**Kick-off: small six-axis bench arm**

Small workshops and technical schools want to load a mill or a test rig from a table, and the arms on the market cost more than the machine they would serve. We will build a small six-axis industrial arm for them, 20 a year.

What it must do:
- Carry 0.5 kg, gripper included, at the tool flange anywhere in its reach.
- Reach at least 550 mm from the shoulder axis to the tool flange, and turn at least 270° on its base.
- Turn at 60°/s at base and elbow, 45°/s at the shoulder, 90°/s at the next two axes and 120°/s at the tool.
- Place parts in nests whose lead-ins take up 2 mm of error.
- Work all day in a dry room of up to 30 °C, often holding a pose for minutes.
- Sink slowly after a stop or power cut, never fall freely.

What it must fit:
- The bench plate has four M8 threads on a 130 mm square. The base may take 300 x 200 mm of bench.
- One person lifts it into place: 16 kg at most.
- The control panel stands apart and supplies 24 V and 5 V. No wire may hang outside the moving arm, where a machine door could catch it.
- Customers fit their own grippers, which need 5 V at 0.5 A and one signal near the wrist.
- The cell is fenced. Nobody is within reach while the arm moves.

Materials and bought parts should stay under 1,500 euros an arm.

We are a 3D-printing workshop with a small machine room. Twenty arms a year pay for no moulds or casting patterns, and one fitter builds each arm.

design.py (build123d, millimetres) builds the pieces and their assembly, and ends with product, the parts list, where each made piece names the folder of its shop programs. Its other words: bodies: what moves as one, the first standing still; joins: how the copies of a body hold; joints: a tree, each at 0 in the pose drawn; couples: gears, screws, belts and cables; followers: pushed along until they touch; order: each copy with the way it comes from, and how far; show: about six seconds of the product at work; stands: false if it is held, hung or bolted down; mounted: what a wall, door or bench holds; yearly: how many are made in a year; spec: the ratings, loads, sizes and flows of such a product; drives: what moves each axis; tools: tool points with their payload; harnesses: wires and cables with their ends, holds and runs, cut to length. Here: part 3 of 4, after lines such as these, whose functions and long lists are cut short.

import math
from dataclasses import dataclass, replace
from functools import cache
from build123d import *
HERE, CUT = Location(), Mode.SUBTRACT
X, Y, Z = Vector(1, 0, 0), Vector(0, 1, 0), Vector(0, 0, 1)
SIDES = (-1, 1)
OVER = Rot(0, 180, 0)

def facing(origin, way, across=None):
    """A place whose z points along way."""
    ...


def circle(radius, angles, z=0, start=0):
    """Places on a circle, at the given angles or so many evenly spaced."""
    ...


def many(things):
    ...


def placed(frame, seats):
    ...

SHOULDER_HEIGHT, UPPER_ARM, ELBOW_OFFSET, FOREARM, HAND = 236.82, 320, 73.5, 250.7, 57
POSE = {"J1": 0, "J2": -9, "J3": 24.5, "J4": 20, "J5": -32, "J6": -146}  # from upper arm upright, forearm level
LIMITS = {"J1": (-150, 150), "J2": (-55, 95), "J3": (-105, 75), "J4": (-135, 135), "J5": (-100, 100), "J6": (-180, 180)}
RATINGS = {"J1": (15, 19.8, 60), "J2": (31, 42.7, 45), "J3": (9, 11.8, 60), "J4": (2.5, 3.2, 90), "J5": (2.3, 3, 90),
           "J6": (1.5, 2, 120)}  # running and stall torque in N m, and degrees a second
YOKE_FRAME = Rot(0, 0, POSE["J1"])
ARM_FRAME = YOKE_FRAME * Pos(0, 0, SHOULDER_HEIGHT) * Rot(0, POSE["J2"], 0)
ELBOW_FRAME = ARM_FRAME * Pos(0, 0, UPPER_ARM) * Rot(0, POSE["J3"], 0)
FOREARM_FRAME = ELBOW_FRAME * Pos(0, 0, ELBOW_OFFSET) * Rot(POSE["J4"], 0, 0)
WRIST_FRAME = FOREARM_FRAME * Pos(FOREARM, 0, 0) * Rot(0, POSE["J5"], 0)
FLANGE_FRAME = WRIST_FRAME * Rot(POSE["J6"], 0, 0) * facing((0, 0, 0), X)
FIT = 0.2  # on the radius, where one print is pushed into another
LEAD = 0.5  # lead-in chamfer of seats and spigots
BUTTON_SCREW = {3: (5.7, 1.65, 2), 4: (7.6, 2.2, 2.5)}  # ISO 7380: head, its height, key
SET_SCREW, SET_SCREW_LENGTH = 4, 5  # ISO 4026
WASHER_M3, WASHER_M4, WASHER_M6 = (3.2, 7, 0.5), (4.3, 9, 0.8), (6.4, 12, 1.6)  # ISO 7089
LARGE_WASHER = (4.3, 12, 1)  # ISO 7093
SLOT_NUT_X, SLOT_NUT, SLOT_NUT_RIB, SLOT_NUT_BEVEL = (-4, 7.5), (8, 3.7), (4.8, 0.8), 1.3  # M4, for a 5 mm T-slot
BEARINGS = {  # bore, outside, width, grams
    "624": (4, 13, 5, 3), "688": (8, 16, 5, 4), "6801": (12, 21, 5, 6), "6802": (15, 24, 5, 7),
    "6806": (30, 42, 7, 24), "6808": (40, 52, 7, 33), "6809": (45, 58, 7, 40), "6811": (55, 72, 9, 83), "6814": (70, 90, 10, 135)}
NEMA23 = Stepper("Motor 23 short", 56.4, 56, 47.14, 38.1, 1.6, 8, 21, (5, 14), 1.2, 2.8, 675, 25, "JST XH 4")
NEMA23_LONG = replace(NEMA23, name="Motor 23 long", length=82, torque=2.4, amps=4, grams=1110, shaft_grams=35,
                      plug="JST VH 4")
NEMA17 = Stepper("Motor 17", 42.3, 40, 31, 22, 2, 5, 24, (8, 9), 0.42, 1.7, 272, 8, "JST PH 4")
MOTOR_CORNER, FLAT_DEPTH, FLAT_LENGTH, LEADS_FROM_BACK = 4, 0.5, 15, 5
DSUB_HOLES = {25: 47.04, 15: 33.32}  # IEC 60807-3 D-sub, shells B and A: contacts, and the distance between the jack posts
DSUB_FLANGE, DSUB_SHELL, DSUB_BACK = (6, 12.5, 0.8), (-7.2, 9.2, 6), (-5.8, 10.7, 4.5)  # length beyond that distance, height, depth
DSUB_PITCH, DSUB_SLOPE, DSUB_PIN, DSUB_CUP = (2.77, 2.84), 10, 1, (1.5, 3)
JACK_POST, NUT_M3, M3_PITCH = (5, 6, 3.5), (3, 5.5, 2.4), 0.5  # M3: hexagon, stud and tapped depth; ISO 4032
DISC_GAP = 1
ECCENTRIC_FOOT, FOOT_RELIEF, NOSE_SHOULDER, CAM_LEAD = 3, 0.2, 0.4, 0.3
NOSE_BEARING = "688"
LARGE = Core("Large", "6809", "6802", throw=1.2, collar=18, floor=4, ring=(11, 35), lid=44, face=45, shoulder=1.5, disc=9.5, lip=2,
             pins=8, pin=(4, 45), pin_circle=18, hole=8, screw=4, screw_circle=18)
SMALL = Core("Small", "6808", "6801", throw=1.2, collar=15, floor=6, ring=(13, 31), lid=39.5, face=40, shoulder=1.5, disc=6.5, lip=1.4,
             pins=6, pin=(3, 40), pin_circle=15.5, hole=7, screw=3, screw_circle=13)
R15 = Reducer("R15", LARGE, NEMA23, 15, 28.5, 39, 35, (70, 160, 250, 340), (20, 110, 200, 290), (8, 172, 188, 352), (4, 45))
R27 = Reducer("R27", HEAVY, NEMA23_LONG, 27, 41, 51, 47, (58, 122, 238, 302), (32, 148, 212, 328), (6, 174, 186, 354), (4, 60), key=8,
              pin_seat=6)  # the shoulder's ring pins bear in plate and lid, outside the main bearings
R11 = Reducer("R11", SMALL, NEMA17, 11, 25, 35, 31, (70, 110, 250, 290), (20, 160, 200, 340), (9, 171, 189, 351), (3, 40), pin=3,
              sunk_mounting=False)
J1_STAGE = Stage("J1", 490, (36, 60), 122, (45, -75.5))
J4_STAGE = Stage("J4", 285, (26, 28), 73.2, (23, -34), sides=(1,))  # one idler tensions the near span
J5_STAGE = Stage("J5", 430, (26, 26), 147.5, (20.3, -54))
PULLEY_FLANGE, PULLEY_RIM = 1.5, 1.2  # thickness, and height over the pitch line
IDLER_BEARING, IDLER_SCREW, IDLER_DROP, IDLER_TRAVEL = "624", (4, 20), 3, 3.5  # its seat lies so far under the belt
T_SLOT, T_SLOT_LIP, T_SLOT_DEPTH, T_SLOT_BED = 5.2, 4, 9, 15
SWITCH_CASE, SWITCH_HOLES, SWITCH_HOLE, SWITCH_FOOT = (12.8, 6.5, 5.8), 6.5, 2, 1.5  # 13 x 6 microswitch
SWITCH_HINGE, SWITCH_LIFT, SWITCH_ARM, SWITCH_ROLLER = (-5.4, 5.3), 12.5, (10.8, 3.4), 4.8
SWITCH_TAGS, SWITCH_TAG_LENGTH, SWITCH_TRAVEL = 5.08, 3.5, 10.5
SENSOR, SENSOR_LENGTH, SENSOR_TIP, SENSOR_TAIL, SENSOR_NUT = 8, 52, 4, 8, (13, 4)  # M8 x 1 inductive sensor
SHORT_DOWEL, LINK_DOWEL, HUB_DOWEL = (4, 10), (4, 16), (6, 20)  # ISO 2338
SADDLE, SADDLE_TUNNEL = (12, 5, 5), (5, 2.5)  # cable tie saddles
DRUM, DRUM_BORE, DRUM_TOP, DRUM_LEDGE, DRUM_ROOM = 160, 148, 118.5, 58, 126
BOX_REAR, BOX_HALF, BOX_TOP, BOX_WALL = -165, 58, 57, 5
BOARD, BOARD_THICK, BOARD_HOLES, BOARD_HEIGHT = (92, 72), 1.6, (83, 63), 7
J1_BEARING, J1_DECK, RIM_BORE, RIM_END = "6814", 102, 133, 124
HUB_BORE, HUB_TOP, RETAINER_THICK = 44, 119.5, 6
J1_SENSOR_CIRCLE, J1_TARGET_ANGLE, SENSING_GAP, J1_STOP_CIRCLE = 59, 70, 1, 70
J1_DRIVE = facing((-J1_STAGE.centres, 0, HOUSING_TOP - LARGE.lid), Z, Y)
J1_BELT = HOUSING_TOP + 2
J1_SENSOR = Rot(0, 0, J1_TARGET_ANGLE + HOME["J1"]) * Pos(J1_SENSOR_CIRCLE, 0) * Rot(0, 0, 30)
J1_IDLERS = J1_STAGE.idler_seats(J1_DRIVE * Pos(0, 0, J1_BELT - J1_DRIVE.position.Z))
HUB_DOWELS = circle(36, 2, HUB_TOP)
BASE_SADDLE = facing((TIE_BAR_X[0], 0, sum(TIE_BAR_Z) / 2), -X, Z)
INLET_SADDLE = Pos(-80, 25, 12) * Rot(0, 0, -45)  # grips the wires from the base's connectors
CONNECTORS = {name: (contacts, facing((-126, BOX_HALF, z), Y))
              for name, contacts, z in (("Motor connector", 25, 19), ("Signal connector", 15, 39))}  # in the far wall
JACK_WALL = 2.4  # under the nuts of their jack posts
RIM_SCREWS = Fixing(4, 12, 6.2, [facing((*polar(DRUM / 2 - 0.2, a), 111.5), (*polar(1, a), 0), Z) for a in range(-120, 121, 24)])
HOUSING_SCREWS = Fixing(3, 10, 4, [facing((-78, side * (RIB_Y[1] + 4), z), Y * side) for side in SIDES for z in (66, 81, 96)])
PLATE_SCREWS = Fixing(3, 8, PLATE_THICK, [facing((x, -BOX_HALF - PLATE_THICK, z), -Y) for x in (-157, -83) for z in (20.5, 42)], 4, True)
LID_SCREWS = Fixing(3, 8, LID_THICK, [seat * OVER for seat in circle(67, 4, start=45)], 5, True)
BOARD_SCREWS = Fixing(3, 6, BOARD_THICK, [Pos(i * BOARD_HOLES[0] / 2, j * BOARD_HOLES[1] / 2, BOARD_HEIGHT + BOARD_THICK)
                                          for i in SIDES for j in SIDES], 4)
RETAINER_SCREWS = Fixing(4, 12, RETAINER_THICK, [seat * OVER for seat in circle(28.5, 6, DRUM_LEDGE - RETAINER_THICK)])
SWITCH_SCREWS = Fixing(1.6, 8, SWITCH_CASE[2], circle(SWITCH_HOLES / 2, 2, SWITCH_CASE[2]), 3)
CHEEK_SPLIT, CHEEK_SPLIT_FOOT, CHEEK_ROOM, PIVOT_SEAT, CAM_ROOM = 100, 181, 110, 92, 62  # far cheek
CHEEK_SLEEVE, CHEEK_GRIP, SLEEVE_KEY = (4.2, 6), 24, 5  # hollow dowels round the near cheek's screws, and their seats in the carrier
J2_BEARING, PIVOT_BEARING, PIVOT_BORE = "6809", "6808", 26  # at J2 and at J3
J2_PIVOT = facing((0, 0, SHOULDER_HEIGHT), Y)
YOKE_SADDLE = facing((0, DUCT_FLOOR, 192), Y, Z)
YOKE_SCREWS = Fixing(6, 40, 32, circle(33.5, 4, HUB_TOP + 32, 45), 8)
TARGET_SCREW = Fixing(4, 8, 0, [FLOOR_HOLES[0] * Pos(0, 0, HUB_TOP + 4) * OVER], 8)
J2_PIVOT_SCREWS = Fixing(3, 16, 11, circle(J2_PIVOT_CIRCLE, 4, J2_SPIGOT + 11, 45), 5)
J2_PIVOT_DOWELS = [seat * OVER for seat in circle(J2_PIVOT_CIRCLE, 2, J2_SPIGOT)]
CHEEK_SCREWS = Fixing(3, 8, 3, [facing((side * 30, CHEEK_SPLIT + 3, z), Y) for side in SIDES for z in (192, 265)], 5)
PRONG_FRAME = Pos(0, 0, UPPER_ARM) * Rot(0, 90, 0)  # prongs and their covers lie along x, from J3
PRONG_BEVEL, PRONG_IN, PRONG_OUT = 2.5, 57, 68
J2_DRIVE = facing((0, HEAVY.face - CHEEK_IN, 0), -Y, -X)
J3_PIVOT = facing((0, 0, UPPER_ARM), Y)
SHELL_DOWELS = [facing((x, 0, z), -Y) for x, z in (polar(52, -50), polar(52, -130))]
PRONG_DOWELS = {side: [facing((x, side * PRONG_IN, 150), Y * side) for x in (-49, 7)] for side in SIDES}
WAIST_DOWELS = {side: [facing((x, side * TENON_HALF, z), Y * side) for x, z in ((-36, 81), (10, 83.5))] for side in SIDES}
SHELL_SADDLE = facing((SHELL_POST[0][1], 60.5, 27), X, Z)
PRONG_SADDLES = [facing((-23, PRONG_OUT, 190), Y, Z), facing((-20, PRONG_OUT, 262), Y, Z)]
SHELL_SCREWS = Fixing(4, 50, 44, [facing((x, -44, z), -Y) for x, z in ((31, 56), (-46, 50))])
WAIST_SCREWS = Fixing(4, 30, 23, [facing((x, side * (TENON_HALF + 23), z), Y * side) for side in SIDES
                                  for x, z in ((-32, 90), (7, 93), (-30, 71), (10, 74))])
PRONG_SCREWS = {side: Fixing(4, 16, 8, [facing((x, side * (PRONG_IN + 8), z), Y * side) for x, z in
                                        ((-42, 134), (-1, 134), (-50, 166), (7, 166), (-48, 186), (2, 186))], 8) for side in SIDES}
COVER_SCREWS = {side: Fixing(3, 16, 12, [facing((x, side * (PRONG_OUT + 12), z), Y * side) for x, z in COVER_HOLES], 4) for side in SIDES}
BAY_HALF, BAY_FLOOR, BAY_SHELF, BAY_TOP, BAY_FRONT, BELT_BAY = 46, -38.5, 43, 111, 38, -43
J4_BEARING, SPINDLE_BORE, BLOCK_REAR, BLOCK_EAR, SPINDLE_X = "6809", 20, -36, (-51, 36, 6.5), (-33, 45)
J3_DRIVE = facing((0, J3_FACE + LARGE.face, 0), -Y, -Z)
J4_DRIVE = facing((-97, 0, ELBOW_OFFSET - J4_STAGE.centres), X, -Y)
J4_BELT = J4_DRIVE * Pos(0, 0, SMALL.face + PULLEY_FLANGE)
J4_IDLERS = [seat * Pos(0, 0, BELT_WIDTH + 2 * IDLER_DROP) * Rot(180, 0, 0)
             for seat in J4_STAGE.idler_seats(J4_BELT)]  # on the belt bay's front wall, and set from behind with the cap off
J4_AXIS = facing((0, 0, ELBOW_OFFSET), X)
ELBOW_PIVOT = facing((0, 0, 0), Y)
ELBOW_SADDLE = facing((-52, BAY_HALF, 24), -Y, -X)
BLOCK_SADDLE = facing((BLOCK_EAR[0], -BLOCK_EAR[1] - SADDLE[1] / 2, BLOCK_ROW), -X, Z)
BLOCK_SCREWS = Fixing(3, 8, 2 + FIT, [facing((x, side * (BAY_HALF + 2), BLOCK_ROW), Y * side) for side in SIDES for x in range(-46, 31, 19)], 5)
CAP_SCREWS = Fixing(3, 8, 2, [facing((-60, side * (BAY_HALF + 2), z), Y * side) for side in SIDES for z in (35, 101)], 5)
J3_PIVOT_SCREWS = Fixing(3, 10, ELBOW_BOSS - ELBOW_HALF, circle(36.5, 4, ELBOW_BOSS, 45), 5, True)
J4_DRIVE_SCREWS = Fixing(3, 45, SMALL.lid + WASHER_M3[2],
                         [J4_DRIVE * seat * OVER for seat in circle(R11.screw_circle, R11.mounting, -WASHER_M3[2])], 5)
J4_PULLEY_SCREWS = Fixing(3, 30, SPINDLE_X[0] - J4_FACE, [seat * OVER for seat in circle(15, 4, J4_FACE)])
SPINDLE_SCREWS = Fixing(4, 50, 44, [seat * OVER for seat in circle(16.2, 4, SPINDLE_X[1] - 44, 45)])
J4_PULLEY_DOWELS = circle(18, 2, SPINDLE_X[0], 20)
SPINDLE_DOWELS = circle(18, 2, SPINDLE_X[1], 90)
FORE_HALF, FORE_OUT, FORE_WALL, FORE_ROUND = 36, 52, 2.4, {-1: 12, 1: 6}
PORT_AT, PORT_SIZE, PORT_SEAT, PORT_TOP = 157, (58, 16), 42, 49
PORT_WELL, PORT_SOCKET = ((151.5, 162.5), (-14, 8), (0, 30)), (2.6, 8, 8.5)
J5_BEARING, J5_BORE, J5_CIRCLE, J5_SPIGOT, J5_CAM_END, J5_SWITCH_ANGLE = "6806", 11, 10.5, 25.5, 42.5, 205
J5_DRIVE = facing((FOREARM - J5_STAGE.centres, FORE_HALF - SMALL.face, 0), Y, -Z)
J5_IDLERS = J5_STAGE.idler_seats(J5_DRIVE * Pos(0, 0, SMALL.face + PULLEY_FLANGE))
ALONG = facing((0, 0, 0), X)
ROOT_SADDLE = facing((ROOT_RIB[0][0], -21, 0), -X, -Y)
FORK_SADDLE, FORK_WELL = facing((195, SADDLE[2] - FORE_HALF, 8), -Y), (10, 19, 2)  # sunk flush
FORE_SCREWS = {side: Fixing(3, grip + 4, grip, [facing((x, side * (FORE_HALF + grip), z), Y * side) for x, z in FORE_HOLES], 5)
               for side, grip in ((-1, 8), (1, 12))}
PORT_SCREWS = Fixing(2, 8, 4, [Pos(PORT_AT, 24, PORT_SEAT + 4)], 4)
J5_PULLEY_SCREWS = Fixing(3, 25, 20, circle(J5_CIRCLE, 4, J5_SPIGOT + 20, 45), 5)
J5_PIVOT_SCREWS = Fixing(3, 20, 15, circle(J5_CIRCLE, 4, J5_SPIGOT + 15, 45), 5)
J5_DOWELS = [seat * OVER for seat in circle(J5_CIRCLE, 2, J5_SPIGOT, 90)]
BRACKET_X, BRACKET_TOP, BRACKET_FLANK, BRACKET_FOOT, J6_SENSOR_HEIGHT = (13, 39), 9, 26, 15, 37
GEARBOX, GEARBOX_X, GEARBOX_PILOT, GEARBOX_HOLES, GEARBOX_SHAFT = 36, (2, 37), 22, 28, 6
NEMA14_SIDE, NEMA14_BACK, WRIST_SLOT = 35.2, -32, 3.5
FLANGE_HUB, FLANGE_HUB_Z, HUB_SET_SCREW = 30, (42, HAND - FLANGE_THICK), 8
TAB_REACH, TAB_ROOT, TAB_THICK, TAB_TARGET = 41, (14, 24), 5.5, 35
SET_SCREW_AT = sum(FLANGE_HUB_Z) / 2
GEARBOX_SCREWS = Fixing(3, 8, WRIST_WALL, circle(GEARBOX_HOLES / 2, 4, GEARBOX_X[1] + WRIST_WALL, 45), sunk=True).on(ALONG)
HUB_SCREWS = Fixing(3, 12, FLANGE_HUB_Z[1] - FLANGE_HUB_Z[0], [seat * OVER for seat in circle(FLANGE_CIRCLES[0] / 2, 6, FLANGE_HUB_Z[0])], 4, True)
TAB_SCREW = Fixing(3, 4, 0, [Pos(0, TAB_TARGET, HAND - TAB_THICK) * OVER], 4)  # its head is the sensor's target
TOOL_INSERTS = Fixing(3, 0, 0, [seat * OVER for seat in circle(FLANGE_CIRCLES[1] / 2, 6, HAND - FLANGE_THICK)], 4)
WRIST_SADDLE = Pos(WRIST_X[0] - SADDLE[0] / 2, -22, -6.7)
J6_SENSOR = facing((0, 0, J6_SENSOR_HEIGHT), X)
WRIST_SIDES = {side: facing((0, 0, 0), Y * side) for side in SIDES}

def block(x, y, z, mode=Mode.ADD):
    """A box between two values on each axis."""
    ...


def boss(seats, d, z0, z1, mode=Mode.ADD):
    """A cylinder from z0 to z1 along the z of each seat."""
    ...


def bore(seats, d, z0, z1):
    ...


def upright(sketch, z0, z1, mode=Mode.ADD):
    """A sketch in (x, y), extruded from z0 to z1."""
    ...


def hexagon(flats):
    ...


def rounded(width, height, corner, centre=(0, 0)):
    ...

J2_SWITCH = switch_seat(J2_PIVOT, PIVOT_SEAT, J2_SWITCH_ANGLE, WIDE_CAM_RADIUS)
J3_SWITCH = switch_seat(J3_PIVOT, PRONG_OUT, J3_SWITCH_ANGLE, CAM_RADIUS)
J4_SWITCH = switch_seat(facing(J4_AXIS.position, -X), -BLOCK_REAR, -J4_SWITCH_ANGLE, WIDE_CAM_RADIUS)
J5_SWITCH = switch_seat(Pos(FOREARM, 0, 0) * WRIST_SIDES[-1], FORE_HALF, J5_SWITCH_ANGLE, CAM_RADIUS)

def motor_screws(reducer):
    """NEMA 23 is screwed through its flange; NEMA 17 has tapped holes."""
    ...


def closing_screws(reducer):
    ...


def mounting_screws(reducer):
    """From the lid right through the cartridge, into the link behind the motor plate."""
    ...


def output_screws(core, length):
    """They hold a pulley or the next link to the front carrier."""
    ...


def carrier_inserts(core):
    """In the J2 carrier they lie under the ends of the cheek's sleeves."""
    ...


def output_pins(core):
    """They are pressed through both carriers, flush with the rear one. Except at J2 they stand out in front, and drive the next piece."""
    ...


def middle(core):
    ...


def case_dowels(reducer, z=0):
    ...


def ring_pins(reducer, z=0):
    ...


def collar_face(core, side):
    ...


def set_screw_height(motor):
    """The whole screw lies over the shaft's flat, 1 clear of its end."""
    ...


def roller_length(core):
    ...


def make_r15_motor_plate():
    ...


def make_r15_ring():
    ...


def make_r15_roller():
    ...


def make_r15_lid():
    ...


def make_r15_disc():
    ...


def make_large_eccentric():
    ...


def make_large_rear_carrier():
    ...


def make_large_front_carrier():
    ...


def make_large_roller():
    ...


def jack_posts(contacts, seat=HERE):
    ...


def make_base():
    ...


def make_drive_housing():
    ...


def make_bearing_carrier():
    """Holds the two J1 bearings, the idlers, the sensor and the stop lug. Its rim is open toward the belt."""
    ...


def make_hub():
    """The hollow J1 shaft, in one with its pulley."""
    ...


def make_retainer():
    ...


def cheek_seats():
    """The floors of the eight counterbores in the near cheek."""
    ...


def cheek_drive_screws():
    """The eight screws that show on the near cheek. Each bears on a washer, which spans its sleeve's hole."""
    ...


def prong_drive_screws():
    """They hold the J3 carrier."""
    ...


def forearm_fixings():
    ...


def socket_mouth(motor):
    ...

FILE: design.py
def make_switch():
    length, height, thick = SWITCH_CASE
    with BuildPart() as case:
        block((-length / 2, length / 2), (-SWITCH_FOOT, height - SWITCH_FOOT), (0, thick))
        bore(circle(SWITCH_HOLES / 2, 2), SWITCH_HOLE, 0, thick)
        bore(Pos(*SWITCH_HINGE, thick / 2), 1.3, -1.7, 1.7)
        with Locations(*[(x, -SWITCH_FOOT - SWITCH_TAG_LENGTH / 2, thick / 2) for x in (-SWITCH_TAGS, 0, SWITCH_TAGS)]):
            Box(0.5, SWITCH_TAG_LENGTH, 1.2)
    return case.part


def make_switch_lever():
    reach, rise = SWITCH_ARM
    with BuildPart() as lever:
        with Locations(Pos(*SWITCH_HINGE, SWITCH_CASE[2] / 2) * Rot(0, 0, SWITCH_LIFT)):
            Cylinder(0.6, 3.2)
            block((0, reach + 1), (-0.15, 0.15), (-1.6, 1.6))
            for side in SIDES:
                block((reach - 1, reach + 1), (0, rise + 1), (side * 1.3, side * 1.6))
            boss(Pos(reach, rise), SWITCH_ROLLER, -1.3, 1.3)
    return lever.part


def make_sensor():
    """The threaded barrel; the sensing face lies on z = 0."""
    with BuildPart() as barrel:
        boss(HERE, SENSOR, SENSOR_TAIL - SENSOR_LENGTH, -SENSOR_TIP)
        boss(HERE, SENSOR - 3, -SENSOR_LENGTH, SENSOR_TAIL - SENSOR_LENGTH)
    return barrel.part


def make_sensor_tip():
    with BuildPart() as tip:
        boss(HERE, SENSOR - 1.2, -SENSOR_TIP, 0)
        fillet(tip.edges().sort_by(Axis.Z)[-1], 1)
    return tip.part


def dsub_contacts(contacts):
    """From pin 1 on: the long row, then the short one."""
    return [((k - (count - 1) / 2) * DSUB_PITCH[0], side * DSUB_PITCH[1] / 2)
            for side, count in ((1, contacts // 2 + 1), (-1, contacts // 2)) for k in range(count)]


def make_dsub(contacts):
    """A panel plug with solder cups. The back of its flange lies on z = 0."""
    span, face = DSUB_HOLES[contacts], DSUB_FLANGE[2]
    with BuildPart() as plug:
        upright(rounded(span + DSUB_FLANGE[0], DSUB_FLANGE[1], 1), 0, face)
        upright(rounded(span + DSUB_BACK[0], DSUB_BACK[1], 2), 0, -DSUB_BACK[2])
        with BuildSketch(Plane.XY.offset(face)) as shell:
            Trapezoid(span + DSUB_SHELL[0] + 1, DSUB_SHELL[1], 90 - DSUB_SLOPE, rotation=180)
            fillet(shell.vertices(), 2.6)
            offset(amount=-0.4, mode=CUT)
        extrude(amount=DSUB_SHELL[2])
        pins = [Pos(*contact) for contact in dsub_contacts(contacts)]
        boss(pins, DSUB_PIN, face, DSUB_SHELL[2])
        boss(pins, DSUB_CUP[0], -DSUB_BACK[2] - DSUB_CUP[1], 0)
        bore(jack_posts(contacts), 3.1, 0, face)
    return plug.part


def make_jack_post():
    (d, flats, _), (height, stud, depth), run_out = NUT_M3, JACK_POST, 1.5 * M3_PITCH
    with BuildPart() as post:
        boss(HERE, 1.18 * flats, 0, height)
        chamfer(post.edges().filter_by(GeomType.CIRCLE), 0.08 * flats)
        upright(Rot(0, 0, 30) * hexagon(flats), 0, height, Mode.INTERSECT)
        bore(HERE, d, height - depth, height)
        boss(HERE, d - 1.3 * M3_PITCH, -run_out, 0)
        boss(HERE, d, -stud, -run_out)
        chamfer(post.edges().group_by(Axis.Z)[0], 0.6 * M3_PITCH)
    return post.part


def make_gripper_socket():
    with BuildPart() as socket:
        Box(*PORT_SOCKET, align=(Align.CENTER, Align.CENTER, Align.MAX))
        with GridLocations(0, 2.54, 1, 3):
            Box(1, 1, 12, mode=CUT)
    return socket.part


# ================================================================ fitting: places, bodies, joins and order
PLACES, BODY_OF = {}, {}
JOINS, JOINTS, COUPLES, FOLLOWERS, DRIVES, ORDER = [], [], [], [], [], []


def point(frame, *xyz):
    return [round(v, 4) for v in (frame * Pos(*xyz)).position]


def heading(frame, way):
    return [round(v, 7) for v in (frame * Pos(way)).position - frame.position]


class Bench:
    """Pieces that are put together in one frame. Unless told otherwise they belong to the bench's body."""

    def __init__(self, name, frame, body):
        self.name, self.frame, self.body, self.steps = name, frame, body, []

    def place(self, piece, seat=HERE, body=None, pressed=None):
        """Names a copy of the piece, and gives it its place, its body and its press fit."""
        PLACES.setdefault(piece, []).append(self.frame * seat)
        copy = f"{piece}-{len(PLACES[piece])}"
        BODY_OF[copy] = body or (BODY_OF[pressed] if pressed else self.body)
        if pressed:
            JOINS.append([copy, pressed, "press"])
        return copy

    def step(self, copies, way=None, travel=60):
        """way: where they come from, or a list of moves from their place outward."""
        self.steps.append({"put": many(copies)})
        if isinstance(way, list):
            self.steps[-1]["path"] = [heading(self.frame, leg) for leg in way]
        elif way:
            self.steps[-1].update({"from": heading(self.frame, way), "travel": travel})

    def put(self, piece, seats=HERE, way=None, travel=60, body=None, pressed=None):
        copies = [self.place(piece, seat, body, pressed) for seat in many(seats)]
        self.step(copies, way, travel)
        return copies[0]

    def take(self, other, way=None, travel=120):
        """Puts in what was built on another bench."""
        ORDER.append({"group": other.name, "steps": other.steps})
        self.step("@" + other.name, way, travel)

    def along_axes(self, piece, seats, travel, **how):
        """Puts each copy in along its own axis; those that are parallel go in together."""
        ways = {}
        for seat in seats:
            ways.setdefault(tuple(heading(seat, Z)), []).append(seat)
        for way, alike in ways.items():
            self.put(piece, alike, Vector(way), travel, **how)

    def screws(self, fixing, body=None):
        kind = "Sunk screw" if fixing.sunk else "Screw"
        self.along_axes(f"{kind} M{fixing.d}x{fixing.length:g}", fixing.seats, fixing.length + 60, body=body)

    def inserts(self, host, *fixings):
        for fixing in fixings:
            mouths = [seat * Pos(0, 0, -fixing.grip) for seat in fixing.seats]
            self.along_axes(f"Insert M{fixing.d}x{fixing.insert:g}", mouths, 60, pressed=host)

    def dowels(self, host, seats, dowel):
        self.along_axes("Dowel %gx%g" % dowel, [seat * Pos(0, 0, -dowel[1] / 2) for seat in seats], 60, pressed=host)

    def printed(self, piece, fixings, seat=HERE, way=None, travel=120, body=None):
        """Melts a print's inserts in, and then puts it in its place."""
        aside = Bench(f"{self.name}, {piece.lower()}", self.frame, body or self.body)
        host = aside.put(piece, seat)
        aside.inserts(host, *fixings)
        if self.steps:
            self.take(aside, way, travel)
        else:
            self.steps += aside.steps
        return host

    def dowelled(self, piece, seat, dowels, way, body=None, fixings=()):
        """Presses a print's short dowels in, and then pushes it into its place."""
        aside = Bench(f"{piece} with its dowels", self.frame * seat, body or self.body)
        host = aside.printed(piece, fixings)
        aside.dowels(host, dowels, SHORT_DOWEL)
        self.take(aside, way)
        return host

    def bearing(self, size, seat, way, inner_body, outer_body=None, travel=60):
        rings = [self.place(f"Bearing {size} inner ring", seat, inner_body), self.place(f"Bearing {size} outer ring", seat, outer_body)]
        self.step(rings, way, travel)
        return rings


def seated(rings, shaft, housing):
    """Presses a bearing's rings in. Without a shaft, the inner ring has a sliding seat."""
    JOINS.extend([ring, seat, "press"] for ring, seat in zip(rings, (shaft, housing)) if seat)


def hinge(name, on, moves, frame, axis=Z, **more):
    JOINTS.append({"name": name, "type": "hinge", "on": on, "moves": moves, "at": point(frame, 0, 0, 0), "axis": heading(frame, axis), **more})


def main_axis(name, on, moves, frame, way):
    hinge(name, on, moves, frame, way, range=[limit - POSE[name] for limit in LIMITS[name]])


def drive(name, motor_parts):
    rated, peak, speed = RATINGS[name]
    DRIVES.append({"joint": name, "by": motor_parts, "rated": rated, "peak": peak, "speed": speed, "brake": False})


def build_drive(name, reducer, frame, case, output, stage=None):
    """A motor with its reducer. It turns the axis itself, or the pulley of a belt stage."""
    core, motor, rotor = reducer.core, reducer.motor, f"{name} rotor"
    mid, cam_width = middle(core), BEARINGS[core.cam_bearing][2]
    angle = POSE[name] * (stage.ratio if stage else 1)
    slow, fast = Rot(0, 0, angle), Rot(0, 0, -angle * reducer.lobes)
    discs = {-1: f"{name} disc A", 1: f"{name} disc B"}
    cams = {side: fast * Pos(-side * core.throw, 0) for side in SIDES}

    crank = Bench(f"{name} eccentric", frame, rotor)
    shaft = crank.put(f"{core.name} eccentric", fast)
    cam_rings = {-1: crank.bearing(core.cam_bearing, cams[-1] * Pos(0, 0, collar_face(core, -1) - cam_width), -Z, rotor, discs[-1])}

    head = Bench(f"{name} front carrier", frame * slow, output)
    front = head.printed(f"{core.name} front carrier", [carrier_inserts(core)])
    seated(head.bearing(NOSE_BEARING, Pos(0, 0, core.ring[1] - core.shoulder), -Z, rotor), None, front)
    front_rings = head.bearing(core.main_bearing, Pos(0, 0, core.ring[1]), Z, output, case)

    bench = Bench(f"{name} drive", frame, case)
    parts = [bench.place(motor.name), bench.place(f"{motor.name} shaft", fast * Rot(0, 0, -90), rotor)]
    bench.step(parts)
    bench.take(crank, Z, 60)
    set_screw = fast * facing((motor.shaft / 2 - FLAT_DEPTH + SET_SCREW_LENGTH, 0, set_screw_height(motor)), X)
    bench.along_axes(f"Set screw M{SET_SCREW}x{SET_SCREW_LENGTH}", [set_screw], 60, body=rotor)

    back = Bench(f"{name} motor plate", frame, case)
    plate = back.printed(f"{reducer.name} motor plate", [closing_screws(reducer)] + [motor_screws(reducer)] * (motor is not NEMA17))
    dowel_foot = core.lid + reducer.key - reducer.dowel[1] if stage is J4_STAGE else -reducer.key
    back.put("Dowel %gx%g" % reducer.dowel, case_dowels(reducer, dowel_foot), Z, pressed=plate)
    bench.take(back, [Z * ECCENTRIC_FOOT, cams[-1].position, Z * 60])  # it passes the rear cam's bearing off centre
    bench.screws(motor_screws(reducer))
    cage = Bench(f"{name} rear carrier", frame * slow, output)
    rear = cage.put(f"{core.name} rear carrier")
    pins = [cage.place("Dowel %gx%g" % core.pin, pin * Pos(0, 0, core.floor), pressed=rear) for pin in output_pins(core)]
    cage.step(pins, Z)
    JOINS.extend([pin, front, "press"] for pin in pins)
    seated(cage.bearing(core.main_bearing, Pos(0, 0, core.floor), -Z, output, case), rear, plate)
    bench.take(cage, Z)
    roller_foot = mid - roller_length(core) / 2
    output_roller = bench.put(f"{core.name} roller", placed(slow * Pos(0, 0, roller_foot), output_pins(core)), Z, body=output)
    halves = [bench.put(f"{reducer.name} ring", HERE, Z)]
    disc_seats = {side: Pos(cams[side].position + Z * (mid + side * DISC_GAP / 2)) * slow * turn for side, turn in zip(SIDES, (HERE, OVER))}
    # Warmed to 50 C, the rear disc drops over its bearing; the front one has its bearing pressed in beforehand.
    wheel = Bench(f"{name} front disc", frame, discs[1])
    wheels = {-1: bench.put(f"{reducer.name} disc", disc_seats[-1], Z, body=discs[-1]), 1: wheel.put(f"{reducer.name} disc", disc_seats[1])}
    cam_rings[1] = wheel.bearing(core.cam_bearing, cams[1] * Pos(0, 0, collar_face(core, 1)), Z, rotor)
    bench.take(wheel, Z, 60)
    bench.put(f"{reducer.name} roller", ring_pins(reducer, roller_foot), Z)
    halves.append(bench.put(f"{reducer.name} ring", Pos(0, 0, 2 * mid) * OVER, Z))
    # The ring pins pass through their rollers and are tight in both flanges, so that they can't spin there; plate and lid shut them in.
    ring_pin = f"Dowel {reducer.pin}x{core.ring[1] - core.ring[0] + 2 * reducer.pin_seat}"
    pins = [bench.place(ring_pin, seat, pressed=halves[0]) for seat in ring_pins(reducer, core.ring[0] - reducer.pin_seat)]
    bench.step(pins, Z)
    JOINS.extend([pin, halves[1], "press"] for pin in pins)
    if reducer.pin_seat:
        JOINS.extend([pin, plate, "press"] for pin in pins)
    bench.take(head, Z)
    seated(front_rings, front, bench.put(f"{reducer.name} lid", HERE, Z))
    bench.screws(closing_screws(reducer))

    drive(name, parts)
    hinge(rotor, case, rotor, frame)
    for side in SIDES:
        seated(cam_rings[side], shaft if side < 0 else None, wheels[side])
        hinge(discs[side], rotor, discs[side], frame * cams[side])
        mesh = {"drive": output if stage else name, "between": [wheels[side], output_roller], "planet": True}
        COUPLES.append({"follows": discs[side], "ratio": reducer.lobes + 1, **mesh})
    COUPLES.append({"follows": rotor, "ratio": -reducer.lobes, **mesh})
    return bench


def build_belt_drive(stage, reducer, frame, case):
    """A drive whose carrier takes a pulley."""
    output = f"{stage.axis} pulley"
    hinge(output, case, output, frame)
    return build_drive(stage.axis, reducer, frame, case, output, stage)


def fit_pulley(bench, stage, piece, screws, seat=HERE):
    seat, body = seat * Rot(0, 0, POSE[stage.axis] * stage.ratio), f"{stage.axis} pulley"
    pulley = bench.put(piece, seat, Vector(heading(seat, Z)), body=body)
    bench.screws(screws.on(seat), body)
    return pulley

def fit_idlers(bench, name, seats):
    """Each is a roller on two bearings, whose inner rings a screw clamps to a nut in a T-slot. Slid along it, they tension the belt."""
    wheels, width, bottom = [], BEARINGS[IDLER_BEARING][2], LARGE_WASHER[2] + WASHER_M4[2]
    for letter, seat in zip("AB", seats):
        up, window = Vector(heading(seat, Z)), SLOT_NUT_X[1] - SLOT_NUT_X[0] + IDLER_TRAVEL + FIT
        bench.put("Slot nut", seat * Pos(0, 0, -T_SLOT_LIP), [Vector(heading(seat, X)) * window, up * 60])
        bench.put("Large washer", seat, up)
        bench.put("Washer M4", seat * Pos(0, 0, LARGE_WASHER[2]), up)
        body = f"{name} idler {letter}"
        idler = Bench(f"{body} with its bearings", bench.frame * seat, body)
        wheels.append(idler.put("Idler roller"))
        for k in (1, 0):
            seated(idler.bearing(IDLER_BEARING, Pos(0, 0, bottom + k * width), -Z, bench.body), None, wheels[-1])
        bench.take(idler, up, 60)
        hinge(body, bench.body, body, idler.frame * Pos(0, 0, bottom))
        bench.put("Button screw M%gx%g" % IDLER_SCREW, seat * Pos(0, 0, bottom + 2 * width), up)
    return wheels


def belted(stage, belt, driven, pulley, idlers):
    for wheel in (pulley, *idlers):
        COUPLES.insert(0, {"follows": BODY_OF[wheel], "drive": stage.axis, "between": [wheel, driven], "belt": belt,
                           **({"crossed": True} if wheel in idlers else {"ratio": stage.ratio})})


def fit_switch(bench, name, seat):
    """Gives the lever, which a homing cam presses."""
    body = f"{name} switch lever"
    parts = [bench.place("Switch", seat), bench.place("Switch lever", seat, body)]
    bench.step(parts, Vector(heading(seat, Z)), 90)
    bench.screws(SWITCH_SCREWS.on(seat))
    hinge(body, bench.body, body, bench.frame * seat * Pos(*SWITCH_HINGE, SWITCH_CASE[2] / 2), -Z, range=[0, SWITCH_TRAVEL])
    return parts[1]


def homed(lever, cam):
    FOLLOWERS.append({"joint": BODY_OF[lever], "between": [lever, cam], "toward": -1})


def fit_sensor(bench, face, way):
    bench.step([bench.place("Sensor", face), bench.place("Sensor tip", face)], way, 80)


main_axis("J1", "base", "yoke", HERE, Z)
main_axis("J2", "yoke", "upper arm", ARM_FRAME, Y)
main_axis("J3", "upper arm", "elbow", ELBOW_FRAME, Y)
main_axis("J4", "elbow", "forearm", FOREARM_FRAME, X)
main_axis("J5", "forearm", "wrist", WRIST_FRAME, Y)
main_axis("J6", "wrist", "flange", FLANGE_FRAME * Pos(0, 0, GEARBOX_X[1]), Z)
ROBOT = Bench("Base", HERE, "base")


def link_bench(name, frame):
    """Work on the robot itself, in the frame of one link."""
    bench = Bench(name, frame, name.lower())
    bench.steps = ROBOT.steps
    return bench


ON_YOKE, ON_ARM = link_bench("Yoke", YOKE_FRAME), link_bench("Upper arm", ARM_FRAME)
ON_ELBOW, ON_FOREARM = link_bench("Elbow", ELBOW_FRAME), link_bench("Forearm", FOREARM_FRAME)


def fit_base():
    ROBOT.printed("Base", [HOUSING_SCREWS, PLATE_SCREWS, LID_SCREWS])
    for piece, (contacts, seat) in CONNECTORS.items():
        posts = jack_posts(contacts, seat)
        ROBOT.put(piece, seat, Y)
        ROBOT.put("Jack post", [post * Pos(0, 0, DSUB_FLANGE[2]) for post in posts], Y)
        ROBOT.put("Nut M3", [post * Pos(0, 0, -JACK_WALL) * Rot(0, 180, 30) for post in posts],
                  [-Y * BOX_HALF, X * 6, -Y * 2 * BOX_HALF])  # through the window
    slew = Bench("J1 bearings", HERE, "base")
    carrier = slew.printed("Bearing carrier", [RIM_SCREWS])
    bearings = [slew.bearing(J1_BEARING, Pos(0, 0, J1_DECK - BEARINGS[J1_BEARING][2]), Z, "yoke"),
                slew.bearing(J1_BEARING, Pos(0, 0, DRUM_LEDGE), -Z, "yoke")]
    slew.put("Sensor nut", J1_SENSOR * Pos(0, 0, J1_DECK - SENSOR_NUT[1]), Z)
    fit_sensor(slew, J1_SENSOR * Pos(0, 0, HUB_TOP - SENSING_GAP), -Z)
    slew.put("Sensor nut", J1_SENSOR * Pos(0, 0, J1_DECK - 4 * SENSOR_NUT[1]), -Z)
    idlers = fit_idlers(slew, "J1", J1_IDLERS)
    hub = slew.printed("Hub", [YOKE_SCREWS.on(YOKE_FRAME), RETAINER_SCREWS.on(YOKE_FRAME)], YOKE_FRAME, Z, body="yoke")
    for rings in bearings:
        seated(rings, hub, carrier)
    slew.dowels(hub, [YOKE_FRAME * seat for seat in HUB_DOWELS], HUB_DOWEL)
    slew.put("Retainer", YOKE_FRAME, -Z, body="yoke")
    slew.screws(RETAINER_SCREWS.on(YOKE_FRAME), "yoke")
    ROBOT.take(slew, Z)
    ROBOT.screws(RIM_SCREWS)

    ROBOT.printed("Drive housing", [mounting_screws(R15).on(J1_DRIVE)], way=Z)
    ROBOT.screws(HOUSING_SCREWS)
    ROBOT.take(build_belt_drive(J1_STAGE, R15, J1_DRIVE, "base"), Z, 150)
    ROBOT.screws(mounting_screws(R15).on(J1_DRIVE))
    belt = ROBOT.put("J1 belt", J1_DRIVE * Pos(0, 0, J1_BELT - J1_DRIVE.position.Z), Z)
    belted(J1_STAGE, belt, hub, fit_pulley(ROBOT, J1_STAGE, "J1 drive pulley", output_screws(LARGE, 16), J1_DRIVE), idlers)

    yoke = Bench("Yoke with its target", YOKE_FRAME, "yoke")
    yoke.printed("Yoke", [SWITCH_SCREWS.on(J2_SWITCH), CHEEK_SCREWS, TARGET_SCREW])
    yoke.screws(TARGET_SCREW)
    ON_YOKE.take(yoke, Z)
    ON_YOKE.put("Washer M6", [seat * Pos(0, 0, -WASHER_M6[2]) for seat in YOKE_SCREWS.seats], Z)
    ON_YOKE.screws(YOKE_SCREWS)


def fit_shoulder():
    root = Bench("Shoulder", ARM_FRAME, "upper arm")
    shell = root.printed("Cable shell", [SHELL_SCREWS, J2_PIVOT_SCREWS.on(ELBOW_PIVOT)])
    root.dowels(shell, SHELL_DOWELS, LINK_DOWEL)
    near = Bench("Drive shell with its drive", ARM_FRAME, "upper arm")
    near.printed("Drive shell", [mounting_screws(R27).on(J2_DRIVE)])
    near.take(build_drive("J2", R27, ARM_FRAME * J2_DRIVE, "upper arm", "yoke"), -Y, 150)
    near.screws(mounting_screws(R27).on(J2_DRIVE))
    tenon = Bench("Waist with its dowels", ARM_FRAME, "upper arm")
    waist = tenon.printed("Waist", [WAIST_SCREWS, *PRONG_SCREWS.values()])
    tenon.dowels(waist, WAIST_DOWELS[-1] + WAIST_DOWELS[1], HUB_DOWEL)
    root.take(tenon, -Y)
    root.take(near, -Y)  # the shells close on the waist's tenon
    root.screws(SHELL_SCREWS)
    root.screws(WAIST_SCREWS)
    root.dowels(waist, PRONG_DOWELS[-1] + PRONG_DOWELS[1], LINK_DOWEL)
    ON_YOKE.take(root, Z, 150)
    ON_YOKE.put("Cheek sleeve", [seat * Pos(0, 0, LEAD - CHEEK_GRIP - SLEEVE_KEY) for seat in cheek_seats()], -Y)
    ON_YOKE.put("Washer M4", cheek_seats(), -Y)
    ON_YOKE.screws(cheek_drive_screws())
    rings = ON_YOKE.bearing(J2_BEARING, J2_PIVOT * Pos(0, 0, PIVOT_SEAT - BEARINGS[J2_BEARING][2]), Y, "upper arm")
    pivot = ON_ARM.dowelled("J2 pivot", ELBOW_PIVOT, J2_PIVOT_DOWELS, Y)
    ON_ARM.screws(J2_PIVOT_SCREWS.on(ELBOW_PIVOT))
    seated(rings, pivot, "Yoke-1")
    homed(fit_switch(ON_YOKE, "J2", J2_SWITCH), pivot)


def fit_elbow():
    """Gives the spindle block, its bearings and its switch lever."""
    prong = Bench("Cable prong with its bearing", ARM_FRAME, "upper arm")
    far = prong.printed("Cable prong", [COVER_SCREWS[1], SWITCH_SCREWS.on(J3_SWITCH)], PRONG_FRAME)
    rings = prong.bearing(PIVOT_BEARING, J3_PIVOT * Pos(0, 0, PRONG_IN), -Y, "elbow")
    lever = fit_switch(prong, "J3", J3_SWITCH)
    ON_ARM.take(prong, Y)
    ON_ARM.screws(PRONG_SCREWS[1])

    elbow = Bench("Elbow with its drive", ELBOW_FRAME, "elbow")
    elbow.printed("Elbow housing", [mounting_screws(R15).on(J3_DRIVE), J4_DRIVE_SCREWS, J3_PIVOT_SCREWS.on(ELBOW_PIVOT)])
    elbow.take(build_drive("J3", R15, ELBOW_FRAME * J3_DRIVE, "elbow", "upper arm"), -Y, 130)
    elbow.screws(mounting_screws(R15).on(J3_DRIVE))
    pivot = elbow.put("J3 pivot", ELBOW_PIVOT, Y)
    elbow.screws(J3_PIVOT_SCREWS.on(ELBOW_PIVOT))
    seated(rings, pivot, far)
    homed(lever, pivot)
    ON_ARM.take(elbow, -Y, 160)
    ON_ARM.printed("Drive prong", [COVER_SCREWS[-1]], PRONG_FRAME, -Y)
    ON_ARM.screws(PRONG_SCREWS[-1])
    ON_ARM.screws(prong_drive_screws())

    quill = Bench("J4 bearings", ELBOW_FRAME, "elbow")
    carrier = quill.printed("Spindle block", [BLOCK_SCREWS, SWITCH_SCREWS.on(J4_SWITCH)])
    bearings = [quill.bearing(J4_BEARING, J4_AXIS * Pos(0, 0, BAY_FRONT - BEARINGS[J4_BEARING][2]), X, "forearm"),
                quill.bearing(J4_BEARING, J4_AXIS * Pos(0, 0, BLOCK_REAR), -X, "forearm")]
    lever = fit_switch(quill, "J4", J4_SWITCH)
    ON_ELBOW.take(quill, -X)
    ON_ELBOW.screws(BLOCK_SCREWS)
    return carrier, bearings, lever


def build_wrist():
    flange = Bench("Flange with its hub", FLANGE_FRAME, "flange")
    flange.printed("Flange", [TOOL_INSERTS, HUB_SCREWS, TAB_SCREW])
    flange.put("Flange hub", HERE, -Z)
    flange.screws(HUB_SCREWS)
    flange.put(f"Button screw M{TAB_SCREW.d}x{TAB_SCREW.length}", TAB_SCREW.seats, -Z)

    wrist = Bench("Wrist with its drive", WRIST_FRAME, "wrist")
    wrist.printed("Wrist", [J5_PIVOT_SCREWS.on(WRIST_SIDES[-1]), J5_PULLEY_SCREWS.on(WRIST_SIDES[1])])
    on_flange = WRIST_FRAME.inverse() * FLANGE_FRAME
    parts = [wrist.place("Gearmotor", ALONG), wrist.place("Gearmotor shaft", on_flange, "flange")]
    wrist.step(parts, -X, 100)
    drive("J6", parts)
    wrist.screws(GEARBOX_SCREWS)
    fit_sensor(wrist, J6_SENSOR * Pos(0, 0, HAND - TAB_THICK - BUTTON_SCREW[TAB_SCREW.d][1] - SENSING_GAP), -X)
    wrist.put("Sensor nut", J6_SENSOR * Pos(0, 0, BRACKET_X[1]), X)
    wrist.put("Sensor nut", J6_SENSOR * Pos(0, 0, BRACKET_X[0] - SENSOR_NUT[1]), -X)
    wrist.take(flange, X, 60)
    set_screw = on_flange * facing((0, GEARBOX_SHAFT / 2 - FLAT_DEPTH + HUB_SET_SCREW, SET_SCREW_AT), Y)
    wrist.along_axes(f"Set screw M{SET_SCREW}x{HUB_SET_SCREW}", [set_screw], 60, body="flange")
    return wrist


def fit_forearm(carrier, bearings, j4_lever):
    fork = Bench("Forearm with the wrist", FOREARM_FRAME, "forearm")
    forearm = fork.printed("Forearm", [mounting_screws(R11).on(J5_DRIVE), *forearm_fixings()])
    spindle = fork.dowelled("Spindle", ALONG, SPINDLE_DOWELS, -X, fixings=[J4_PULLEY_SCREWS])
    fork.screws(SPINDLE_SCREWS.on(ALONG))
    fork.take(build_belt_drive(J5_STAGE, R11, FOREARM_FRAME * J5_DRIVE, "forearm"), Y)
    fork.screws(mounting_screws(R11).on(J5_DRIVE))
    pulley = fit_pulley(fork, J5_STAGE, "Small drive pulley", output_screws(SMALL, 12), J5_DRIVE)
    idlers = fit_idlers(fork, "J5", J5_IDLERS)
    stubs = {side: FOREARM_FRAME.inverse() * WRIST_FRAME * WRIST_SIDES[side] for side in SIDES}
    rings = {side: fork.bearing(J5_BEARING, stubs[side] * Pos(0, 0, FORE_HALF - BEARINGS[J5_BEARING][2]), Y * side, "wrist") for side in SIDES}
    fork.take(build_wrist(), X)
    belt = fork.put("J5 belt", J5_DRIVE * Pos(0, 0, SMALL.face + PULLEY_FLANGE), Y)
    axles = {}
    for side, piece, screws in ((-1, "J5 pivot", J5_PIVOT_SCREWS), (1, "J5 pulley", J5_PULLEY_SCREWS)):
        axles[side] = fork.dowelled(piece, stubs[side], J5_DOWELS, Y * side, "wrist")
        fork.screws(screws.on(stubs[side]), "wrist")
        seated(rings[side], axles[side], forearm)
    belted(J5_STAGE, belt, axles[1], pulley, idlers)
    homed(fit_switch(fork, "J5", J5_SWITCH), axles[-1])

    ON_FOREARM.take(fork, X)
    for rings in bearings:
        seated(rings, spindle, carrier)
    driven = ON_FOREARM.dowelled("J4 pulley", ALONG, J4_PULLEY_DOWELS, -X)
    ON_FOREARM.screws(J4_PULLEY_SCREWS.on(ALONG))
    homed(j4_lever, driven)
    # The J4 idler stays slid back until belt and drive are in; then it is pushed into the belt and its screw is tightened.
    idlers = fit_idlers(ON_ELBOW, "J4", J4_IDLERS)
    belt = ON_ELBOW.put("J4 belt", J4_BELT, -X)
    unit = build_belt_drive(J4_STAGE, R11, ELBOW_FRAME * J4_DRIVE, "elbow")
    pulley = fit_pulley(unit, J4_STAGE, "Small drive pulley", output_screws(SMALL, 12))
    ON_ELBOW.take(unit, -X)
    ON_ELBOW.put("Washer M3", [seat * Pos(0, 0, -WASHER_M3[2]) for seat in J4_DRIVE_SCREWS.seats], -X)
    ON_ELBOW.screws(J4_DRIVE_SCREWS)
    belted(J4_STAGE, belt, driven, pulley, idlers)


def fit_covers():
    """They go on once the wires are laid."""
    lid = Bench("Lid with the board", HERE, "base")
    lid.printed("Base lid", [BOARD_SCREWS])
    lid.put("Connector board", Pos(0, 0, BOARD_HEIGHT), Z)
    lid.screws(BOARD_SCREWS)
    ROBOT.take(lid, -Z, 60)
    ROBOT.screws(LID_SCREWS)
    JOINS.append([ON_FOREARM.put("Gripper socket", Pos(PORT_AT, 0, PORT_SEAT), Z), "Forearm-1", "glue"])
    ON_ELBOW.printed("Elbow cap", [CAP_SCREWS], way=-X)
    ON_ELBOW.screws(CAP_SCREWS)
    for bench, piece, way, screws in ((ROBOT, "Cable plate", -Y, PLATE_SCREWS), (ON_YOKE, "Cheek cover", Y, CHEEK_SCREWS),
                                      (ON_FOREARM, "Port cap", Z, PORT_SCREWS)):
        bench.put(piece, HERE, way, 100)
        bench.screws(screws)
    for side, name in zip(SIDES, ("Near", "Far")):
        ON_ARM.put(f"{name} arm cover", PRONG_FRAME, Y * side)
        ON_ARM.screws(COVER_SCREWS[side])
        ON_FOREARM.put(f"{name} forearm cover", HERE, [Y * side * 15, X * FOREARM])
        ON_FOREARM.screws(FORE_SCREWS[side])


fit_base()
fit_shoulder()
fit_forearm(*fit_elbow())
BEFORE_COVERS = ROBOT.steps[-1]["put"][0]
fit_covers()
ORDER += ROBOT.steps


# ================================================================ wiring
PHASES = {"A1": "black", "A2": "green", "B1": "red", "B2": "blue"}
SIGNAL_WIRE = "AWG28"
MOTOR_WIRES = {1: ("AWG22", NEMA23.amps), 2: ("AWG20", NEMA23_LONG.amps), 3: ("AWG22", NEMA23.amps),
               4: ("AWG24", NEMA17.amps), 5: ("AWG24", NEMA17.amps), 6: ("AWG26", 0.8)}
LEADS = {  # net, size, colour, amps
    **{f"motor{n}": [(f"M{n}_{phase}", size, colour, amps) for phase, colour in PHASES.items()] for n, (size, amps) in MOTOR_WIRES.items()},
    **{f"switch{n}": [(f"HOME{n}", SIGNAL_WIRE, "white", 0.01), ("GND", SIGNAL_WIRE, "grey", 0.01)] for n in (2, 3, 4, 5)},
    **{f"sensor{n}": [("SENSOR_24V", SIGNAL_WIRE, "brown", 0.02), (f"HOME{n}", SIGNAL_WIRE, "black", 0.01), ("GND", SIGNAL_WIRE, "blue", 0.02)]
       for n in (1, 6)},
    "gripper": [("GRIP", SIGNAL_WIRE, "yellow", 0.01), ("GRIP_5V", "AWG26", "orange", 0.5), ("GND", "AWG26", "grey", 0.5)]}
SOCKETS = {  # on the connector board; no two are alike
    "J1": ["motor1"], "J2": ["motor2", "motor3"], "J3": ["motor4", "motor5", "motor6"],
    "J4": ["switch2", "switch3", "switch4", "switch5", "sensor6", "gripper"], "J5": ["sensor1"]}
WRIST_PINS, FOREARM_PINS = ([(unit, pin) for unit in units for pin in range(1, len(LEADS[unit]) + 1)] for units in
                            (["motor6", "switch5", "sensor6"], ["motor5", "motor6", "switch5", "sensor6", "gripper"]))
ELBOW_PAIR, WRIST_PAIR, SHELL_OPEN = (0, -39, 10), (160, -40, 8), "Dowel 4x16-1"


def socket_leads(ref):
    """The unit, its pin and its lead, for each pin of a socket."""
    return [(unit, pin, lead) for unit in SOCKETS[ref] for pin, lead in enumerate(LEADS[unit], 1)]


INLETS = {  # the board's sockets for the wires from the base's connectors
    "X1": [lead for ref in ("J1", "J2") for _, _, lead in socket_leads(ref)], "X2": [lead for _, _, lead in socket_leads("J3")],
    "X3": [*[(f"HOME{n}", "AWG24", "white", 0.01) for n in MOTOR_WIRES], ("GRIP", "AWG24", "yellow", 0.01), ("+5V", "AWG24", "orange", 0.5),
           ("GND", "AWG24", "grey", 0.7), ("+24V", "AWG24", "brown", 0.2)]}
INLET_PINS = {end: [(f"{ref}.{pin}", lead) for ref in refs for pin, lead in enumerate(INLETS[ref], 1)]
              for end, refs in (("motors", ("X1", "X2")), ("signals", ("X3",)))}


def wire(start, end, lead):
    net, size, colour, amps = lead
    return [net, start, end, f"{size} silicone {colour}", amps]


def far_end(unit, pin, pair, pins):
    """The unit's own pin, or the pin of a plug pair on the way to it."""
    return f"{pair}.{pins.index((unit, pin)) + 1}" if (unit, pin) in pins else f"{unit}.{pin}"


def board_wires(*sockets):
    return [wire(f"{ref}.{k}", far_end(unit, pin, "elbow_pair", FOREARM_PINS), lead)
            for ref in sockets for k, (unit, pin, lead) in enumerate(socket_leads(ref), 1)]


def board_ends(*sockets):
    """The housings go on after the wires are threaded."""
    return {ref: {"board": "Connector board-1", "ref": ref, "fitted_in_place": True} for ref in sockets}


def wire_end(copy, by, at, out, row=X, **more):
    piece, _, number = copy.rpartition("-")
    frame = PLACES[piece][int(number) - 1]
    return {"on": copy, "by": by, "at": point(frame, *at), "out": heading(frame, out), "row": heading(frame, row), **more}


def motor_end(motor, number, **more):
    return wire_end(f"{motor.name}-{number}", motor.plug, socket_mouth(motor), -Y, fitted_in_place=True, **more)


def switch_end(number, **more):
    tags = (-SWITCH_TAGS / 2, -SWITCH_FOOT - SWITCH_TAG_LENGTH, SWITCH_CASE[2] / 2)
    return wire_end(f"Switch-{number}", "solder", tags, -Y, pitch=SWITCH_TAGS, **more)


def connector_end(piece):
    (contacts, seat), cups = CONNECTORS[piece], -DSUB_BACK[2] - DSUB_CUP[1]
    pins = {str(pin): point(seat, *contact, cups) for pin, contact in enumerate(dsub_contacts(contacts), 1)}
    return wire_end(f"{piece}-1", "solder", (0, 0, cups), -Z, pins=pins)


def sensor_end(number):
    return wire_end(f"Sensor-{number}", "lead", (0, 0, -SENSOR_LENGTH), -Z, pitch=1)


def elbow_pair(out, mate):
    return wire_end("R11 motor plate-2", f"Micro-Fit 2x{len(FOREARM_PINS) // 2}", ELBOW_PAIR, out, Z, mates=f"{mate}.elbow_pair", fitted_in_place=True,
                    after=BEFORE_COVERS)


def wrist_pair(out, mate):
    return wire_end("Forearm-1", f"JST SM {len(WRIST_PINS)}", WRIST_PAIR, out, Z, mates=f"{mate}.wrist_pair", fitted_in_place=True,
                    after=BEFORE_COVERS)


def tied(copy, saddle, bundle, after=BEFORE_COVERS):
    return {"tie": copy, "at": point(saddle, 0, 0, SADDLE[2] + bundle / 2), "along": heading(saddle, X), "after": after}


def led(frame, *points):
    return [point(frame, *xyz) for xyz in points]


# The controller is a panel of its own. Its two screened cables plug into the base: the motor phases, in twisted pairs, into the
# 25-pin connector, and the signals into the 15-pin one. Harness "Inlet" takes them to sockets X1 to X3 of the connector board.
# Rails: 24 V 14.6 A (350 W) for six stepper drivers, through a contactor that the latching stop button opens;
#        24 V 0.2 A for the sensors, from the same supply through a 0.5 A fuse at its terminal, on X3 and through fuse F1;
#        5 V 0.5 A for the gripper, from a supply limited to 1 A, on X3 and through fuse F2.
# A relay in the panel drops out with the drivers' rail and shorts the windings of motors 2 and 3. After a stop or a power cut
# the arm therefore sinks, at some 6 degrees a second, and doesn't fall.
# Motor 1, 2.8 A: 4.2 A driver, X1.1-4, socket J1, harness "J1 motor".
# Motor 2, 4 A, and motor 3, 2.8 A: 5.6 A and 4.2 A drivers, X1.5-12, socket J2, harness "Arm".
# Motors 4 and 5, 1.7 A, and motor 6, 0.8 A: 2.2 A drivers, X2, socket J3, harness "Arm".
# Sensor 1: 24 V optocoupler input, X3.1, socket J5, harness "J1 sensor".
# Switches 2 to 5 and sensor 6: 24 V optocoupler inputs, X3.2-6; gripper: 3.3 V output, X3.7; all on socket J4, harness "Arm".
# What lies beyond J4 goes on from the plug pair under the elbow cap as harness "Forearm"; parted there, it lets the J4 belt pass.
# Motor 6, switch 5 and sensor 6 go on from the plug pair under the near forearm cover as harness "Wrist".
# At rest the drivers fall back to half the current and a quarter of the heat: 5.2 W in motor 2, 3.5 W in motors 1 and 3, and 2.2 W
# in motors 4 and 5, which warms them by about 20 K. Motor 2 then holds 1.2 N m, of which the stretched arm and its payload ask 0.8.
# There are no brakes, encoders or fans.
HARNESSES = [
    {"name": "Inlet", "after": "Signal connector-1",
     "ends": {**board_ends(*INLETS), "motors": connector_end("Motor connector"), "signals": connector_end("Signal connector")},
     "holds": {"inlet": tied("Base-1", INLET_SADDLE, 11, "Signal connector-1")},
     "wires": [wire(f"{end}.{k}", pin, lead) for end, pins in INLET_PINS.items() for k, (pin, lead) in enumerate(pins, 1)],
     "runs": [
        ["motors", 65, [-120, 37, 19], [-98, 39, 21], "inlet"],
        ["signals", 70, [-120, 37, 38], [-100, 41, 29], "inlet"],
        ["inlet", 128, [-58, -4, 22], [-40, -38, 22], [-14, -52, 28], [-2, -42, 35], "X1"],
        ["inlet", 104, [-58, 16, 24], [-38, 34, 24], [-14, 40, 28], "X2"],
        ["inlet", 70, [-62, 8, 30], [-48, 2, 36], "X3"]]},
    {"name": "J1 motor", "after": BEFORE_COVERS, "ends": {**board_ends("J1"), "motor1": motor_end(NEMA23, 1)}, "wires": board_wires("J1"),
     "runs": [["motor1", 100, [-72, -2, 12], [-55, -12, 20], [-42, -24, 32], [-26, -24, 36], "J1"]]},
    {"name": "J1 sensor", "after": BEFORE_COVERS, "ends": {**board_ends("J5"), "sensor1": sensor_end(1)}, "wires": board_wires("J5"),
     "runs": [["sensor1", 125, [18, -53, 52], [32, -44, 24], [52, -18, 30], "J5"]]},

    {"name": "Arm", "after": SHELL_OPEN,  # it is tied into the open shoulder, and its two tails are threaded on as the arm grows
     "ends": {**board_ends("J2", "J3", "J4"), "motor2": motor_end(NEMA23_LONG, 1), "switch2": switch_end(1, after=BEFORE_COVERS),
              "motor3": motor_end(NEMA23, 2, after="Drive prong-1"), "switch3": switch_end(2, after=BEFORE_COVERS),
              "motor4": motor_end(NEMA17, 2, after=BEFORE_COVERS), "switch4": switch_end(3, after="@J4 bearings"),
              "elbow_pair": elbow_pair(-X, "Forearm")},
     "holds": {"base": tied("Base-1", BASE_SADDLE, 9.2), "yoke": tied("Yoke-1", YOKE_FRAME * YOKE_SADDLE, 9.2),
               "barrel": tied("Cable shell-1", ARM_FRAME * SHELL_SADDLE, 9.2, SHELL_OPEN),
               "low": tied("Cable prong-1", ARM_FRAME * PRONG_SADDLES[0], 7.8), "high": tied("Cable prong-1", ARM_FRAME * PRONG_SADDLES[1], 7.8),
               "elbow": tied("Elbow housing-1", ELBOW_FRAME * ELBOW_SADDLE, 7.6, "Drive prong-1")},
     "wires": board_wires("J2", "J3", "J4"),
     "runs": [
        ["J2", 85, [2, -18, 36], [-12, -12, 36], [-15, -4, 23], [-4, -1, 20], "base"],
        ["J3", 115, [-8, 24, 32], [-28, 26, 30], [-30, 6, 22], [-10, 0, 21], "base"],
        ["J4", 120, [26, 14, 30], [30, 38, 30], [10, 30, 28], [2, 8, 26], "base"],
        ["base", 220, *led(YOKE_FRAME, (0, 0, 100), (0, 18, 138), (0, 62, 146), (0, 90, 166)), "yoke"],
        ["yoke", 110, *led(YOKE_FRAME, (0, 104, 218), (0, 94, 237), (0, 72, 237)), "barrel"],
        ["yoke", 70, *led(YOKE_FRAME, (8, 96, 204), (28, 96, 201), (43, 96, 203)), "switch2"],
        ["barrel", 105, *led(ARM_FRAME, (-2, 60, 42), (20, 60, 34), (30, 50, 35), (14, 47, 48)), "motor2"],
        {"via": ["barrel", 236, *led(ARM_FRAME, (-17, 38, 52), (-19, 6, 80), (-19, 10, 118), (-19, 48, 145), (-20, 74, 156)), "low"],
         "cover": "ties"},
        ["low", 72, "high"],
        ["high", 80, *led(ARM_FRAME, (-10, 78, 280), (8, 76, 272), (22, 73, 276)), "switch3"],
        ["high", 150, *led(ARM_FRAME, (-12, 85, 295), (-2, 78, 317)), *led(ELBOW_FRAME, (0, 60, 0), (-18, 46, 12), (-36, 39, 22)), "elbow"],
        ["elbow", 65, *led(ELBOW_FRAME, (-38, 31, 23), (-36, 20, 13), (-42, 23, 1)), "motor3"],
        ["elbow", 108, *led(ELBOW_FRAME, (-82, 31, 27), (-112, 13, 38), (-127, 3, 38)), "motor4"],
        ["elbow", 130, *led(ELBOW_FRAME, (-76, 36, 30), (-78, 36, 62), (-62, 35, 94), (-48, 37, 106)), "switch4"],
        ["elbow", 53, *led(ELBOW_FRAME, (-76, 35, 28), (-85, 26, 36)), "elbow_pair"]]},
    {"name": "Forearm", "after": BEFORE_COVERS,
     "ends": {"elbow_pair": elbow_pair(X, "Arm"), "motor5": motor_end(NEMA17, 1), "wrist_pair": wrist_pair(-X, "Wrist"),
              "gripper": wire_end("Gripper socket-1", "solder", (0, 0, -PORT_SOCKET[2]), -Z, Y, pitch=2.54)},
     "holds": {"block": tied("Spindle block-1", ELBOW_FRAME * BLOCK_SADDLE, 5.4), "root": tied("Forearm-1", FOREARM_FRAME * ROOT_SADDLE, 5.4),
               "split": {"at": point(FOREARM_FRAME, 112, -30, 27), "along": heading(FOREARM_FRAME, X)}},
     "wires": [wire(f"elbow_pair.{k}", far_end(unit, pin, "wrist_pair", WRIST_PINS), LEADS[unit][pin - 1])
               for k, (unit, pin) in enumerate(FOREARM_PINS, 1)],
     "runs": [
        ["elbow_pair", 58, *led(ELBOW_FRAME, (-84, -24, 36), (-73, -32, 35), (-62, -35, 42)), "block"],
        ["block", 235, *led(ELBOW_FRAME, (-61, -36, 76), (-74, -26, 86), (-84, -10, 80), (-72, 0, 74), (-55, 0, ELBOW_OFFSET)),
         *led(FOREARM_FRAME, (0, 0, 0), (52, 0, 0)), "root"],
        ["root", 80, *led(FOREARM_FRAME, (69, -38, 10), (80, -35, 27)), "split"],
        ["split", 75, *led(FOREARM_FRAME, (134, -25, 20), (146, -24, 4), (143, -34, -2)), "motor5"],
        ["split", 125, *led(FOREARM_FRAME, (132, -18, 16), (138, -17, -14), (156, -17, -12), (157, -8, 10)), "gripper"],
        ["split", 48, "wrist_pair"]]},
    {"name": "Wrist", "after": BEFORE_COVERS,
     "ends": {"wrist_pair": wrist_pair(X, "Forearm"), "switch5": switch_end(4), "sensor6": sensor_end(2),
              "motor6": wire_end("Gearmotor-1", "lead", (0, NEMA14_SIDE / 2, NEMA14_BACK + LEADS_FROM_BACK), Y, pitch=1.2)},
     "holds": {"fork": tied("Forearm-1", FOREARM_FRAME * FORK_SADDLE, 3.7), "wrist": tied("Wrist-1", WRIST_FRAME * WRIST_SADDLE, 3.4)},
     "wires": [wire(f"wrist_pair.{k}", f"{unit}.{pin}", LEADS[unit][pin - 1]) for k, (unit, pin) in enumerate(WRIST_PINS, 1)],
     "runs": [
        ["wrist_pair", 23, "fork"],
        ["fork", 70, *led(FOREARM_FRAME, (213, -43, 3), (202, -42, -8), (204, -40, -19)), "switch5"],
        ["fork", 106, *led(FOREARM_FRAME, (226, -46, 4), (243, -46, 0), (FOREARM + 1, -36, 0)), *led(WRIST_FRAME, (-6, -22, 0)), "wrist"],
        ["wrist", 60, *led(WRIST_FRAME, (-38, -20, 8), (-37, -10, 25)), "motor6"],
        ["wrist", 78, *led(WRIST_FRAME, (-36, -21, 10), (-30, -14, 30), (-18, -3, 37)), "sensor6"]]}]


# ================================================================ the product
def copies(piece, part):
    return [place * part for place in PLACES[piece]]


if __name__ == "__main__":
    assembly = Compound(children=[
        *copies("Base", make_base()),  # Base
        *copies("Bearing carrier", make_bearing_carrier()),  # Bearing carrier
        *copies("Hub", make_hub()),  # Hub
        *copies("Retainer", make_retainer()),  # Retainer
        *copies("Drive housing", make_drive_housing()),  # Drive housing
        *copies("Large eccentric", make_large_eccentric()),  # Large eccentric
        *copies("Large front carrier", make_large_front_carrier()),  # Large front carrier
        *copies("R15 motor plate", make_r15_motor_plate()),  # R15 motor plate
        *copies("Large rear carrier", make_large_rear_carrier()),  # Large rear carrier
        *copies("Large roller", make_large_roller()),  # Large roller
        *copies("R15 ring", make_r15_ring()),  # R15 ring
        *copies("R15 roller", make_r15_roller()),  # R15 roller
        *copies("R15 disc", make_r15_disc()),  # R15 disc
        *copies("R15 lid", make_r15_lid()),  # R15 lid
